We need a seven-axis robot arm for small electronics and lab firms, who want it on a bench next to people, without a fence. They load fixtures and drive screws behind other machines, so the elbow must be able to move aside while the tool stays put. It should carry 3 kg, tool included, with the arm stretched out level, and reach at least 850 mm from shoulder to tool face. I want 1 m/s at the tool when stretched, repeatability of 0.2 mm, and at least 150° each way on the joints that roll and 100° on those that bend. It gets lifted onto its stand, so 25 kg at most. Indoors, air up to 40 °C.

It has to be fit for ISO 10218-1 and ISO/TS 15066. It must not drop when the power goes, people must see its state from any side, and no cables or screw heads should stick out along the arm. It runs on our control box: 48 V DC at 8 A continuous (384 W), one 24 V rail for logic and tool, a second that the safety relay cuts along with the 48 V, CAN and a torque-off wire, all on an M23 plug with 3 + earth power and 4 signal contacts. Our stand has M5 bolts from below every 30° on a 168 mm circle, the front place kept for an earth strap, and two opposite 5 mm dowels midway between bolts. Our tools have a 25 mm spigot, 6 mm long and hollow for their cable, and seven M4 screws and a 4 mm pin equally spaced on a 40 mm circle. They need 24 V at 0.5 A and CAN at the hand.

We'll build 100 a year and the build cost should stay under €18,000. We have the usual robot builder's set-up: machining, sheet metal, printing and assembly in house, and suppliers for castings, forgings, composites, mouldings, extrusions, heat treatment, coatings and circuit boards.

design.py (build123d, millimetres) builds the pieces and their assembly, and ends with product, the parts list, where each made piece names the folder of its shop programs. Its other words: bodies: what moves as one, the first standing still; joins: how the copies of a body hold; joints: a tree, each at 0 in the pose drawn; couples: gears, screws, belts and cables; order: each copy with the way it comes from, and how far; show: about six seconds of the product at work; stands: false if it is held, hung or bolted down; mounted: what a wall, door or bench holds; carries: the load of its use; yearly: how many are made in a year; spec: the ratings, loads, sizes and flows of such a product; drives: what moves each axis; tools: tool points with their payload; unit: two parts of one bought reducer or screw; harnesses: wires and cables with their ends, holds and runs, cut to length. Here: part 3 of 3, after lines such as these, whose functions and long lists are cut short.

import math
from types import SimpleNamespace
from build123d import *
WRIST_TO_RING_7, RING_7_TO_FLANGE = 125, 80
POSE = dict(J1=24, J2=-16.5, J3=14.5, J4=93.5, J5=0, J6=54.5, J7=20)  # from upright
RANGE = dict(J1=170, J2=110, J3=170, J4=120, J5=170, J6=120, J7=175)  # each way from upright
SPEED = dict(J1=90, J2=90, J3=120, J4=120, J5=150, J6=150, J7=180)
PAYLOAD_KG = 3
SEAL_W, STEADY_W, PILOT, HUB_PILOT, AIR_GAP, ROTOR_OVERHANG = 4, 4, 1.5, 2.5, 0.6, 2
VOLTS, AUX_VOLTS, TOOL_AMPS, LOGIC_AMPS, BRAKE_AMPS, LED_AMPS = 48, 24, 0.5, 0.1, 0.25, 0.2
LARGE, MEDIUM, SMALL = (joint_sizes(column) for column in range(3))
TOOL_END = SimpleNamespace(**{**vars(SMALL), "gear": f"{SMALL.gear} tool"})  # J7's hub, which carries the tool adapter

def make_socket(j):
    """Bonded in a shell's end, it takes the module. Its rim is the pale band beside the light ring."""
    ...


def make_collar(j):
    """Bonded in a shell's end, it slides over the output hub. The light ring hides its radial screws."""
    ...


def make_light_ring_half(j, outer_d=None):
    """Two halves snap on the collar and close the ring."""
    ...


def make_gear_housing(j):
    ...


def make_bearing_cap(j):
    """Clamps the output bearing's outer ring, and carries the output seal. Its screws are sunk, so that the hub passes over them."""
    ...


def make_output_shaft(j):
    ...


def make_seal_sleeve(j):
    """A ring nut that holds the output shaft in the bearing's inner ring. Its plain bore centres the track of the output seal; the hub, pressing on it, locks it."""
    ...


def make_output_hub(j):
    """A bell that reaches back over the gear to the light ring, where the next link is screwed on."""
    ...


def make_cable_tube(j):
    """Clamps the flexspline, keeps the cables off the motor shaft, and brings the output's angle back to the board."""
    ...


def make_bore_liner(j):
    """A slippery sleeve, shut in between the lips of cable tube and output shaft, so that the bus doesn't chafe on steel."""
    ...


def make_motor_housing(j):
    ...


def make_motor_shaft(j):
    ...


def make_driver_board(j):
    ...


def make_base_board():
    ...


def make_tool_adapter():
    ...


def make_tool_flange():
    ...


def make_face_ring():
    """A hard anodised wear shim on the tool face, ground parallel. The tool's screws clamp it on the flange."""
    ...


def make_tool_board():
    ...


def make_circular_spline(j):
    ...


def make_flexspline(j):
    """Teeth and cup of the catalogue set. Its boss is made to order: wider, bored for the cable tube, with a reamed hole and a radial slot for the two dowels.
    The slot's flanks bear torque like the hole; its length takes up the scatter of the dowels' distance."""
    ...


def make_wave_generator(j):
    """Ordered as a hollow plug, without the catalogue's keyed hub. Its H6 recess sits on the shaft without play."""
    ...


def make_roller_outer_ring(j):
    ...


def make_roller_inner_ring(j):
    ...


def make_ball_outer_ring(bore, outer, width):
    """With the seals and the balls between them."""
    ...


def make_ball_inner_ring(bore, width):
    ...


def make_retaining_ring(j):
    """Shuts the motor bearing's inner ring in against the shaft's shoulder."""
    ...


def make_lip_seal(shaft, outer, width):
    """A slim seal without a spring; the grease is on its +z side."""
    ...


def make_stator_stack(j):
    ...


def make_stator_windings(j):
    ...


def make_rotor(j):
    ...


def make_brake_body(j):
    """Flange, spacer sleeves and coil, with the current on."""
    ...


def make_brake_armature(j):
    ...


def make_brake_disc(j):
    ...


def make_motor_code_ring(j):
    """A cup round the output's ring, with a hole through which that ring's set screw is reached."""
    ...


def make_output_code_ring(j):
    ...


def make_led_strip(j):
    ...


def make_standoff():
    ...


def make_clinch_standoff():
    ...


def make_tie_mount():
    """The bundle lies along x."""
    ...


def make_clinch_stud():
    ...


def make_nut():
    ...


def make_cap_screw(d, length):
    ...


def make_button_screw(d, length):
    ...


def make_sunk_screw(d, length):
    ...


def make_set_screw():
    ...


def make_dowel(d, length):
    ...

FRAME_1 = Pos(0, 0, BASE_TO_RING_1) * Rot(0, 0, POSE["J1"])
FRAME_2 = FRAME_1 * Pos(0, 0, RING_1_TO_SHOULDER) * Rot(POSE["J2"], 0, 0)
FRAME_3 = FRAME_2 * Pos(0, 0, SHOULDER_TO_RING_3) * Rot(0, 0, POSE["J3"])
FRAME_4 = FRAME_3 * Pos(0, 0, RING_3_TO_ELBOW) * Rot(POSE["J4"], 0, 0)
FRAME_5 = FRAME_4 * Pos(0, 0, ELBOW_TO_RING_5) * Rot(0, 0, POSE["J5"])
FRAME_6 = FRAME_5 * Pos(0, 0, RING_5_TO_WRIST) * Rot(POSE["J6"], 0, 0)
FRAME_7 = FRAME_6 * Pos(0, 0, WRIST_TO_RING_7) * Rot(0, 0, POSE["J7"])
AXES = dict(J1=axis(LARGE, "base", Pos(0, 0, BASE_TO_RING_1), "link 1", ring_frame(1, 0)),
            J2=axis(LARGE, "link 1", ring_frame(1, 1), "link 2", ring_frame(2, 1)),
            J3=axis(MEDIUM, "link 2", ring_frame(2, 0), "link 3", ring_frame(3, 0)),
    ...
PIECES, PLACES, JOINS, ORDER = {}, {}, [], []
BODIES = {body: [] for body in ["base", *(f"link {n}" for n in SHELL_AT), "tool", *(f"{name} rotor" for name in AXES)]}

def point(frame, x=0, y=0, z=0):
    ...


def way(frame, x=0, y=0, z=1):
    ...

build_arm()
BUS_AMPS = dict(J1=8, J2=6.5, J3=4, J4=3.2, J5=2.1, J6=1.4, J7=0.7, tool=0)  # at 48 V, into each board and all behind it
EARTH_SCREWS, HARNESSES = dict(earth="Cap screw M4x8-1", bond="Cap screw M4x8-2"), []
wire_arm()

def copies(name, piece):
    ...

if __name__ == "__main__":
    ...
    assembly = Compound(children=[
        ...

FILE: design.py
        *copies("Tool adapter", make_tool_adapter()),  # Tool adapter
        *copies("Tool flange", make_tool_flange()),  # Tool flange
        *copies("Face ring", make_face_ring()),  # Face ring
        *copies("Tool board", make_tool_board()),  # Tool board
        *copies("Socket 25", make_socket(LARGE)),  # Socket 25
        *copies("Collar 25", make_collar(LARGE)),  # Collar 25
        *copies("Light ring half 25", make_light_ring_half(LARGE)),  # Light ring half 25
        *copies("Gear housing 25", make_gear_housing(LARGE)),  # Gear housing 25
        *copies("Bearing cap 25", make_bearing_cap(LARGE)),  # Bearing cap 25
        *copies("Output shaft 25", make_output_shaft(LARGE)),  # Output shaft 25
        *copies("Seal sleeve 25", make_seal_sleeve(LARGE)),  # Seal sleeve 25
        *copies("Output hub 25", make_output_hub(LARGE)),  # Output hub 25
        *copies("Cable tube 25", make_cable_tube(LARGE)),  # Cable tube 25
        *copies("Bore liner 25", make_bore_liner(LARGE)),  # Bore liner 25
        *copies("Motor housing 25", make_motor_housing(LARGE)),  # Motor housing 25
        *copies("Motor shaft 25", make_motor_shaft(LARGE)),  # Motor shaft 25
        *copies("Driver board 25", make_driver_board(LARGE)),  # Driver board 25
        *copies("Circular spline 25", make_circular_spline(LARGE)),  # Circular spline 25
        *copies("Flexspline 25", make_flexspline(LARGE)),  # Flexspline 25
        *copies("Wave generator 25", make_wave_generator(LARGE)),  # Wave generator 25
        *copies("Roller outer ring 25", make_roller_outer_ring(LARGE)),  # Roller outer ring 25
        *copies("Roller inner ring 25", make_roller_inner_ring(LARGE)),  # Roller inner ring 25
        *copies("Stator stack 25", make_stator_stack(LARGE)),  # Stator stack 25
        *copies("Stator windings 25", make_stator_windings(LARGE)),  # Stator windings 25
        *copies("Rotor 25", make_rotor(LARGE)),  # Rotor 25
        *copies("Brake body 25", make_brake_body(LARGE)),  # Brake body 25
        *copies("Brake armature 25", make_brake_armature(LARGE)),  # Brake armature 25
        *copies("Brake disc 25", make_brake_disc(LARGE)),  # Brake disc 25
        *copies("LED strip 25", make_led_strip(LARGE)),  # LED strip 25
        *copies("Motor encoder ring 25", make_motor_code_ring(LARGE)),  # Motor encoder ring 25
        *copies("Output encoder ring 25", make_output_code_ring(LARGE)),  # Output encoder ring 25
        *copies("Motor bearing outer 25", make_ball_outer_ring(LARGE.journal_d, LARGE.main_d, LARGE.main_w)),  # Motor bearing outer 25
        *copies("Motor bearing inner 25", make_ball_inner_ring(LARGE.journal_d, LARGE.main_w)),  # Motor bearing inner 25
        *copies("Retaining ring 25", make_retaining_ring(LARGE)),  # Retaining ring 25
        *copies("Tube bearing outer 25", make_ball_outer_ring(LARGE.tube_d, LARGE.steady_d, STEADY_W)),  # Tube bearing outer 25
        *copies("Tube bearing inner 25", make_ball_inner_ring(LARGE.tube_d, STEADY_W)),  # Tube bearing inner 25
        *copies("Output seal 25", make_lip_seal(LARGE.sleeve_d, LARGE.seal_d, LARGE.seal_w)),  # Output seal 25
        *copies("Input seal 25", make_lip_seal(LARGE.journal_d, LARGE.input_seal_d, SEAL_W)),  # Input seal 25
        *copies("Socket 20", make_socket(MEDIUM)),  # Socket 20
        *copies("Collar 20", make_collar(MEDIUM)),  # Collar 20
        *copies("Light ring half 20", make_light_ring_half(MEDIUM)),  # Light ring half 20
        *copies("Gear housing 20", make_gear_housing(MEDIUM)),  # Gear housing 20
        *copies("Bearing cap 20", make_bearing_cap(MEDIUM)),  # Bearing cap 20
        *copies("Output shaft 20", make_output_shaft(MEDIUM)),  # Output shaft 20
        *copies("Seal sleeve 20", make_seal_sleeve(MEDIUM)),  # Seal sleeve 20
        *copies("Output hub 20", make_output_hub(MEDIUM)),  # Output hub 20
        *copies("Cable tube 20", make_cable_tube(MEDIUM)),  # Cable tube 20
        *copies("Bore liner 20", make_bore_liner(MEDIUM)),  # Bore liner 20
        *copies("Motor housing 20", make_motor_housing(MEDIUM)),  # Motor housing 20
        *copies("Motor shaft 20", make_motor_shaft(MEDIUM)),  # Motor shaft 20
        *copies("Driver board 20", make_driver_board(MEDIUM)),  # Driver board 20
        *copies("Circular spline 20", make_circular_spline(MEDIUM)),  # Circular spline 20
        *copies("Flexspline 20", make_flexspline(MEDIUM)),  # Flexspline 20
        *copies("Wave generator 20", make_wave_generator(MEDIUM)),  # Wave generator 20
        *copies("Roller outer ring 20", make_roller_outer_ring(MEDIUM)),  # Roller outer ring 20
        *copies("Roller inner ring 20", make_roller_inner_ring(MEDIUM)),  # Roller inner ring 20
        *copies("Stator stack 20", make_stator_stack(MEDIUM)),  # Stator stack 20
        *copies("Stator windings 20", make_stator_windings(MEDIUM)),  # Stator windings 20
        *copies("Rotor 20", make_rotor(MEDIUM)),  # Rotor 20
        *copies("Brake body 20", make_brake_body(MEDIUM)),  # Brake body 20
        *copies("Brake armature 20", make_brake_armature(MEDIUM)),  # Brake armature 20
        *copies("Brake disc 20", make_brake_disc(MEDIUM)),  # Brake disc 20
        *copies("LED strip 20", make_led_strip(MEDIUM)),  # LED strip 20
        *copies("Motor encoder ring 20", make_motor_code_ring(MEDIUM)),  # Motor encoder ring 20
        *copies("Output encoder ring 20", make_output_code_ring(MEDIUM)),  # Output encoder ring 20
        *copies("Motor bearing outer 20", make_ball_outer_ring(MEDIUM.journal_d, MEDIUM.main_d, MEDIUM.main_w)),  # Motor bearing outer 20
        *copies("Motor bearing inner 20", make_ball_inner_ring(MEDIUM.journal_d, MEDIUM.main_w)),  # Motor bearing inner 20
        *copies("Retaining ring 20", make_retaining_ring(MEDIUM)),  # Retaining ring 20
        *copies("Tube bearing outer 20", make_ball_outer_ring(MEDIUM.tube_d, MEDIUM.steady_d, STEADY_W)),  # Tube bearing outer 20
        *copies("Tube bearing inner 20", make_ball_inner_ring(MEDIUM.tube_d, STEADY_W)),  # Tube bearing inner 20
        *copies("Output seal 20", make_lip_seal(MEDIUM.sleeve_d, MEDIUM.seal_d, MEDIUM.seal_w)),  # Output seal 20
        *copies("Input seal 20", make_lip_seal(MEDIUM.journal_d, MEDIUM.input_seal_d, SEAL_W)),  # Input seal 20
        *copies("Socket 17", make_socket(SMALL)),  # Socket 17
        *copies("Collar 17", make_collar(SMALL)),  # Collar 17
        *copies("Light ring half 17", make_light_ring_half(SMALL)),  # Light ring half 17
        *copies("Gear housing 17", make_gear_housing(SMALL)),  # Gear housing 17
        *copies("Bearing cap 17", make_bearing_cap(SMALL)),  # Bearing cap 17
        *copies("Output shaft 17", make_output_shaft(SMALL)),  # Output shaft 17
        *copies("Seal sleeve 17", make_seal_sleeve(SMALL)),  # Seal sleeve 17
        *copies("Output hub 17", make_output_hub(SMALL)),  # Output hub 17
        *copies("Cable tube 17", make_cable_tube(SMALL)),  # Cable tube 17
        *copies("Bore liner 17", make_bore_liner(SMALL)),  # Bore liner 17
        *copies("Motor housing 17", make_motor_housing(SMALL)),  # Motor housing 17
        *copies("Motor shaft 17", make_motor_shaft(SMALL)),  # Motor shaft 17
        *copies("Driver board 17", make_driver_board(SMALL)),  # Driver board 17
        *copies("Circular spline 17", make_circular_spline(SMALL)),  # Circular spline 17
        *copies("Flexspline 17", make_flexspline(SMALL)),  # Flexspline 17
        *copies("Wave generator 17", make_wave_generator(SMALL)),  # Wave generator 17
        *copies("Roller outer ring 17", make_roller_outer_ring(SMALL)),  # Roller outer ring 17
        *copies("Roller inner ring 17", make_roller_inner_ring(SMALL)),  # Roller inner ring 17
        *copies("Stator stack 17", make_stator_stack(SMALL)),  # Stator stack 17
        *copies("Stator windings 17", make_stator_windings(SMALL)),  # Stator windings 17
        *copies("Rotor 17", make_rotor(SMALL)),  # Rotor 17
        *copies("Brake body 17", make_brake_body(SMALL)),  # Brake body 17
        *copies("Brake armature 17", make_brake_armature(SMALL)),  # Brake armature 17
        *copies("Brake disc 17", make_brake_disc(SMALL)),  # Brake disc 17
        *copies("LED strip 17", make_led_strip(SMALL)),  # LED strip 17
        *copies("Motor encoder ring 17", make_motor_code_ring(SMALL)),  # Motor encoder ring 17
        *copies("Output encoder ring 17", make_output_code_ring(SMALL)),  # Output encoder ring 17
        *copies("Motor bearing outer 17", make_ball_outer_ring(SMALL.journal_d, SMALL.main_d, SMALL.main_w)),  # Motor bearing outer 17
        *copies("Motor bearing inner 17", make_ball_inner_ring(SMALL.journal_d, SMALL.main_w)),  # Motor bearing inner 17
        *copies("Retaining ring 17", make_retaining_ring(SMALL)),  # Retaining ring 17
        *copies("Tube bearing outer 17", make_ball_outer_ring(SMALL.tube_d, SMALL.steady_d, STEADY_W)),  # Tube bearing outer 17
        *copies("Tube bearing inner 17", make_ball_inner_ring(SMALL.tube_d, STEADY_W)),  # Tube bearing inner 17
        *copies("Output seal 17", make_lip_seal(SMALL.sleeve_d, SMALL.seal_d, SMALL.seal_w)),  # Output seal 17
        *copies("Input seal 17", make_lip_seal(SMALL.journal_d, SMALL.input_seal_d, SEAL_W)),  # Input seal 17
        *copies("Output hub 17 tool", make_output_hub(TOOL_END)),  # Output hub 17 tool
        *copies("Dowel 4x10", make_dowel(4, 10)),  # Dowel 4x10
        *copies("Dowel 3x14", make_dowel(3, 14)),  # Dowel 3x14
        *copies("Dowel 3x8", make_dowel(3, 8)),  # Dowel 3x8
        *copies("Standoff", make_standoff()),  # Standoff
        *copies("Tie mount", make_tie_mount()),  # Tie mount
        *copies("Cap screw M2x6", make_cap_screw(2, 6)),  # Cap screw M2x6
        *copies("Cap screw M2x8", make_cap_screw(2, 8)),  # Cap screw M2x8
        *copies("Cap screw M2.5x4", make_cap_screw(2.5, 4)),  # Cap screw M2.5x4
        *copies("Cap screw M2.5x5", make_cap_screw(2.5, 5)),  # Cap screw M2.5x5
        *copies("Cap screw M2.5x10", make_cap_screw(2.5, 10)),  # Cap screw M2.5x10
        *copies("Cap screw M3x8", make_cap_screw(3, 8)),  # Cap screw M3x8
        *copies("Cap screw M3x10", make_cap_screw(3, 10)),  # Cap screw M3x10
        *copies("Cap screw M3x12", make_cap_screw(3, 12)),  # Cap screw M3x12
        *copies("Cap screw M3x40", make_cap_screw(3, 40)),  # Cap screw M3x40
        *copies("Cap screw M3x45", make_cap_screw(3, 45)),  # Cap screw M3x45
        *copies("Cap screw M4x8", make_cap_screw(4, 8)),  # Cap screw M4x8
        *copies("Cap screw M4x12", make_cap_screw(4, 12)),  # Cap screw M4x12
        *copies("Cap screw M4x16", make_cap_screw(4, 16)),  # Cap screw M4x16
        *copies("Cap screw M4x50", make_cap_screw(4, 50)),  # Cap screw M4x50
        *copies("Cap screw M5x12", make_cap_screw(5, 12)),  # Cap screw M5x12
        *copies("Button screw M3x8", make_button_screw(3, 8)),  # Button screw M3x8
        *copies("Button screw M4x10", make_button_screw(4, 10)),  # Button screw M4x10
        *copies("Sunk screw M3x8", make_sunk_screw(3, 8)),  # Sunk screw M3x8
        *copies("Sunk screw M4x10", make_sunk_screw(4, 10)),  # Sunk screw M4x10
        *copies("Set screw M2x4", make_set_screw()),  # Set screw M2x4
        *copies("Clinch standoff", make_clinch_standoff()),  # Clinch standoff
        *copies("Clinch stud", make_clinch_stud()),  # Clinch stud
        *copies("Nut M4", make_nut()),  # Nut M4
        *copies("Base board", make_base_board()),  # Base board
    ])

JOINT_FRAMES = dict(J1=FRAME_1, J2=FRAME_2 * Rot(0, 90, 0), J3=FRAME_3, J4=FRAME_4 * Rot(0, 90, 0), J5=FRAME_5, J6=FRAME_6 * Rot(0, 90, 0), J7=FRAME_7)
CHAIN = list(BODIES)[:len(AXES) + 1]


def move(seconds, *angles):
    return {"move": {name: angle - POSE[name] for name, angle in zip(POSE, angles)}, "seconds": seconds}


product = {
    "name": "Seven-axis collaborative robot arm",
    "yearly": 100,
    "pieces": PIECES,
    "bodies": BODIES,
    "joins": JOINS,
    "joints": [*({"name": name, "type": "hinge", "on": CHAIN[k], "moves": CHAIN[k + 1], "at": point(a.fixed, z=a.j.roller_z), "axis": way(JOINT_FRAMES[name]),
                  "range": [-RANGE[name] - POSE[name], RANGE[name] - POSE[name]]} for k, (name, a) in enumerate(AXES.items())),
               *({"name": f"{name} rotor", "type": "hinge", "on": a.fixed_body, "moves": f"{name} rotor", "at": point(a.fixed, z=a.j.main_z),
                  "axis": way(JOINT_FRAMES[name], z=1 if a.fixed_body == CHAIN[k] else -1)} for k, (name, a) in enumerate(AXES.items()))],
    "couples": [{"follows": f"{name} rotor", "drive": name, "ratio": -a.j.ratio, "between": [a.wave, a.flexspline], "unit": True} for name, a in AXES.items()],
    # Stretched level with the payload, J2 holds 88, J4 36, J5 8.4 and J6 8.6 N m, against the rated 87, 40 and 17. There J2 is 1% over its rating; moves ask up to 105 of its peak of 157.
    # The motors give 117, 52 and 17 N m without end, the brakes 216, 80 and 30.
    "drives": [{"joint": name, "by": [a.stator, a.rotor], "rated": a.j.rated, "peak": a.j.peak, "speed": SPEED[name], "brake": True} for name, a in AXES.items()],
    "tools": [{"on": "Tool flange-1", "at": point(FRAME_7, z=RING_7_TO_FLANGE), "payload_kg": PAYLOAD_KG}],
    "carries": [{"on": ["Tool flange-1"], "newtons": 10 * PAYLOAD_KG}],
    # Rails, from the control cabinet through the inlet and from board to board: 48 V 8 A for the motors, 24 V for logic and tool, and 24 V for the brakes.
    #   The base board fuses them (10, 2.5 and 2.5 A); each driver fuses the 48 V wire through its joint (7, 4 or 2.5 A) and its brake lead (0.5 A).
    #   Ground returns 9.6 A, and 15 A at the fuses' limit: on AWG14 and 20 A contacts from the inlet, and on two AWG18 wires and two 8.5 A contacts as far as J2.
    #   Each driver board makes 5 V 0.6 A (LV2862, 60 V) and 3.3 V (AP2112); the tool board passes on 24 V 0.5 A behind a fuse.
    # Motors: a DRV8323 with six 100 V MOSFETs on each board, by the motor lead on J3 (8.2, 5.5 and 2.2 A; up to 1.6 times that at the peak torque).
    #   Their heat leaves through housing, socket and shell. Above 52.5 V a chopper on the base board feeds the braking resistor on the base plate,
    #   behind a slow 2 A fuse and the resistor's own thermal fuse. If either opens, the drivers see the rail rise and stop the arm on its brakes.
    # Brakes: switch Q7 with its diode, by the brake lead on J4, pulsed to half the voltage once open. It is off unless its controller pulses it, the limit monitor permits it and the gate driver has no fault.
    # Light rings: fused 5 V and data, by the light lead on J5.
    # Encoders: chips of the iC-MU family under each board, without a cable. One reads the motor's code ring; two face each other across the output's, and their mean cancels its shift.
    # Limits: the modules have no hard stops; two channels on each driver board keep the range. The controller slows the joint toward each end.
    #   The limit monitor U11, a second processor, follows both code rings. It cuts the torque and closes the brake by lines of its own
    #   as soon as the joint is too fast for the angle that is left, so that a runaway ends before shells meet or the bus winds up.
    # Stop: the cabinet's safety relay opens the 48 V rail, the brakes' rail and the STO wire, so the gate drivers sleep and the brakes close, whatever the firmware does.
    # Release: logic and encoders stay awake, and only the safety relay feeds the brakes' rail. With the cabinet's key turned and its enabling switch held,
    #   the one joint that is chosen opens its brake, and closes it again above 10 degrees a second or at the end of its range.
    # The cabinet, with its supplies, safety relay and stop button, is left out.
    "harnesses": HARNESSES,
    "order": ORDER,
    "show": [move(1.3, 70, 15, 0, 80, 0, 85, -60), move(0.7, 70, 35, 0, 90, 0, 55, -60), move(0.6, 70, 10, 0, 75, 0, 95, -60),
             move(1.9, -100, 15, 0, 80, 0, 85, -90), move(1.1, -100, 35, 0, 90, 0, 55, 100), move(1.2, -60, 10, 60, 60, -70, 70, 20),
             move(1.2, *POSE.values())],
    "stands": False,
    "mounted": ["Base-1"],
    "spec": {"grams": 22000, "volts": VOLTS, "watts": VOLTS * BUS_AMPS["J1"]},
}
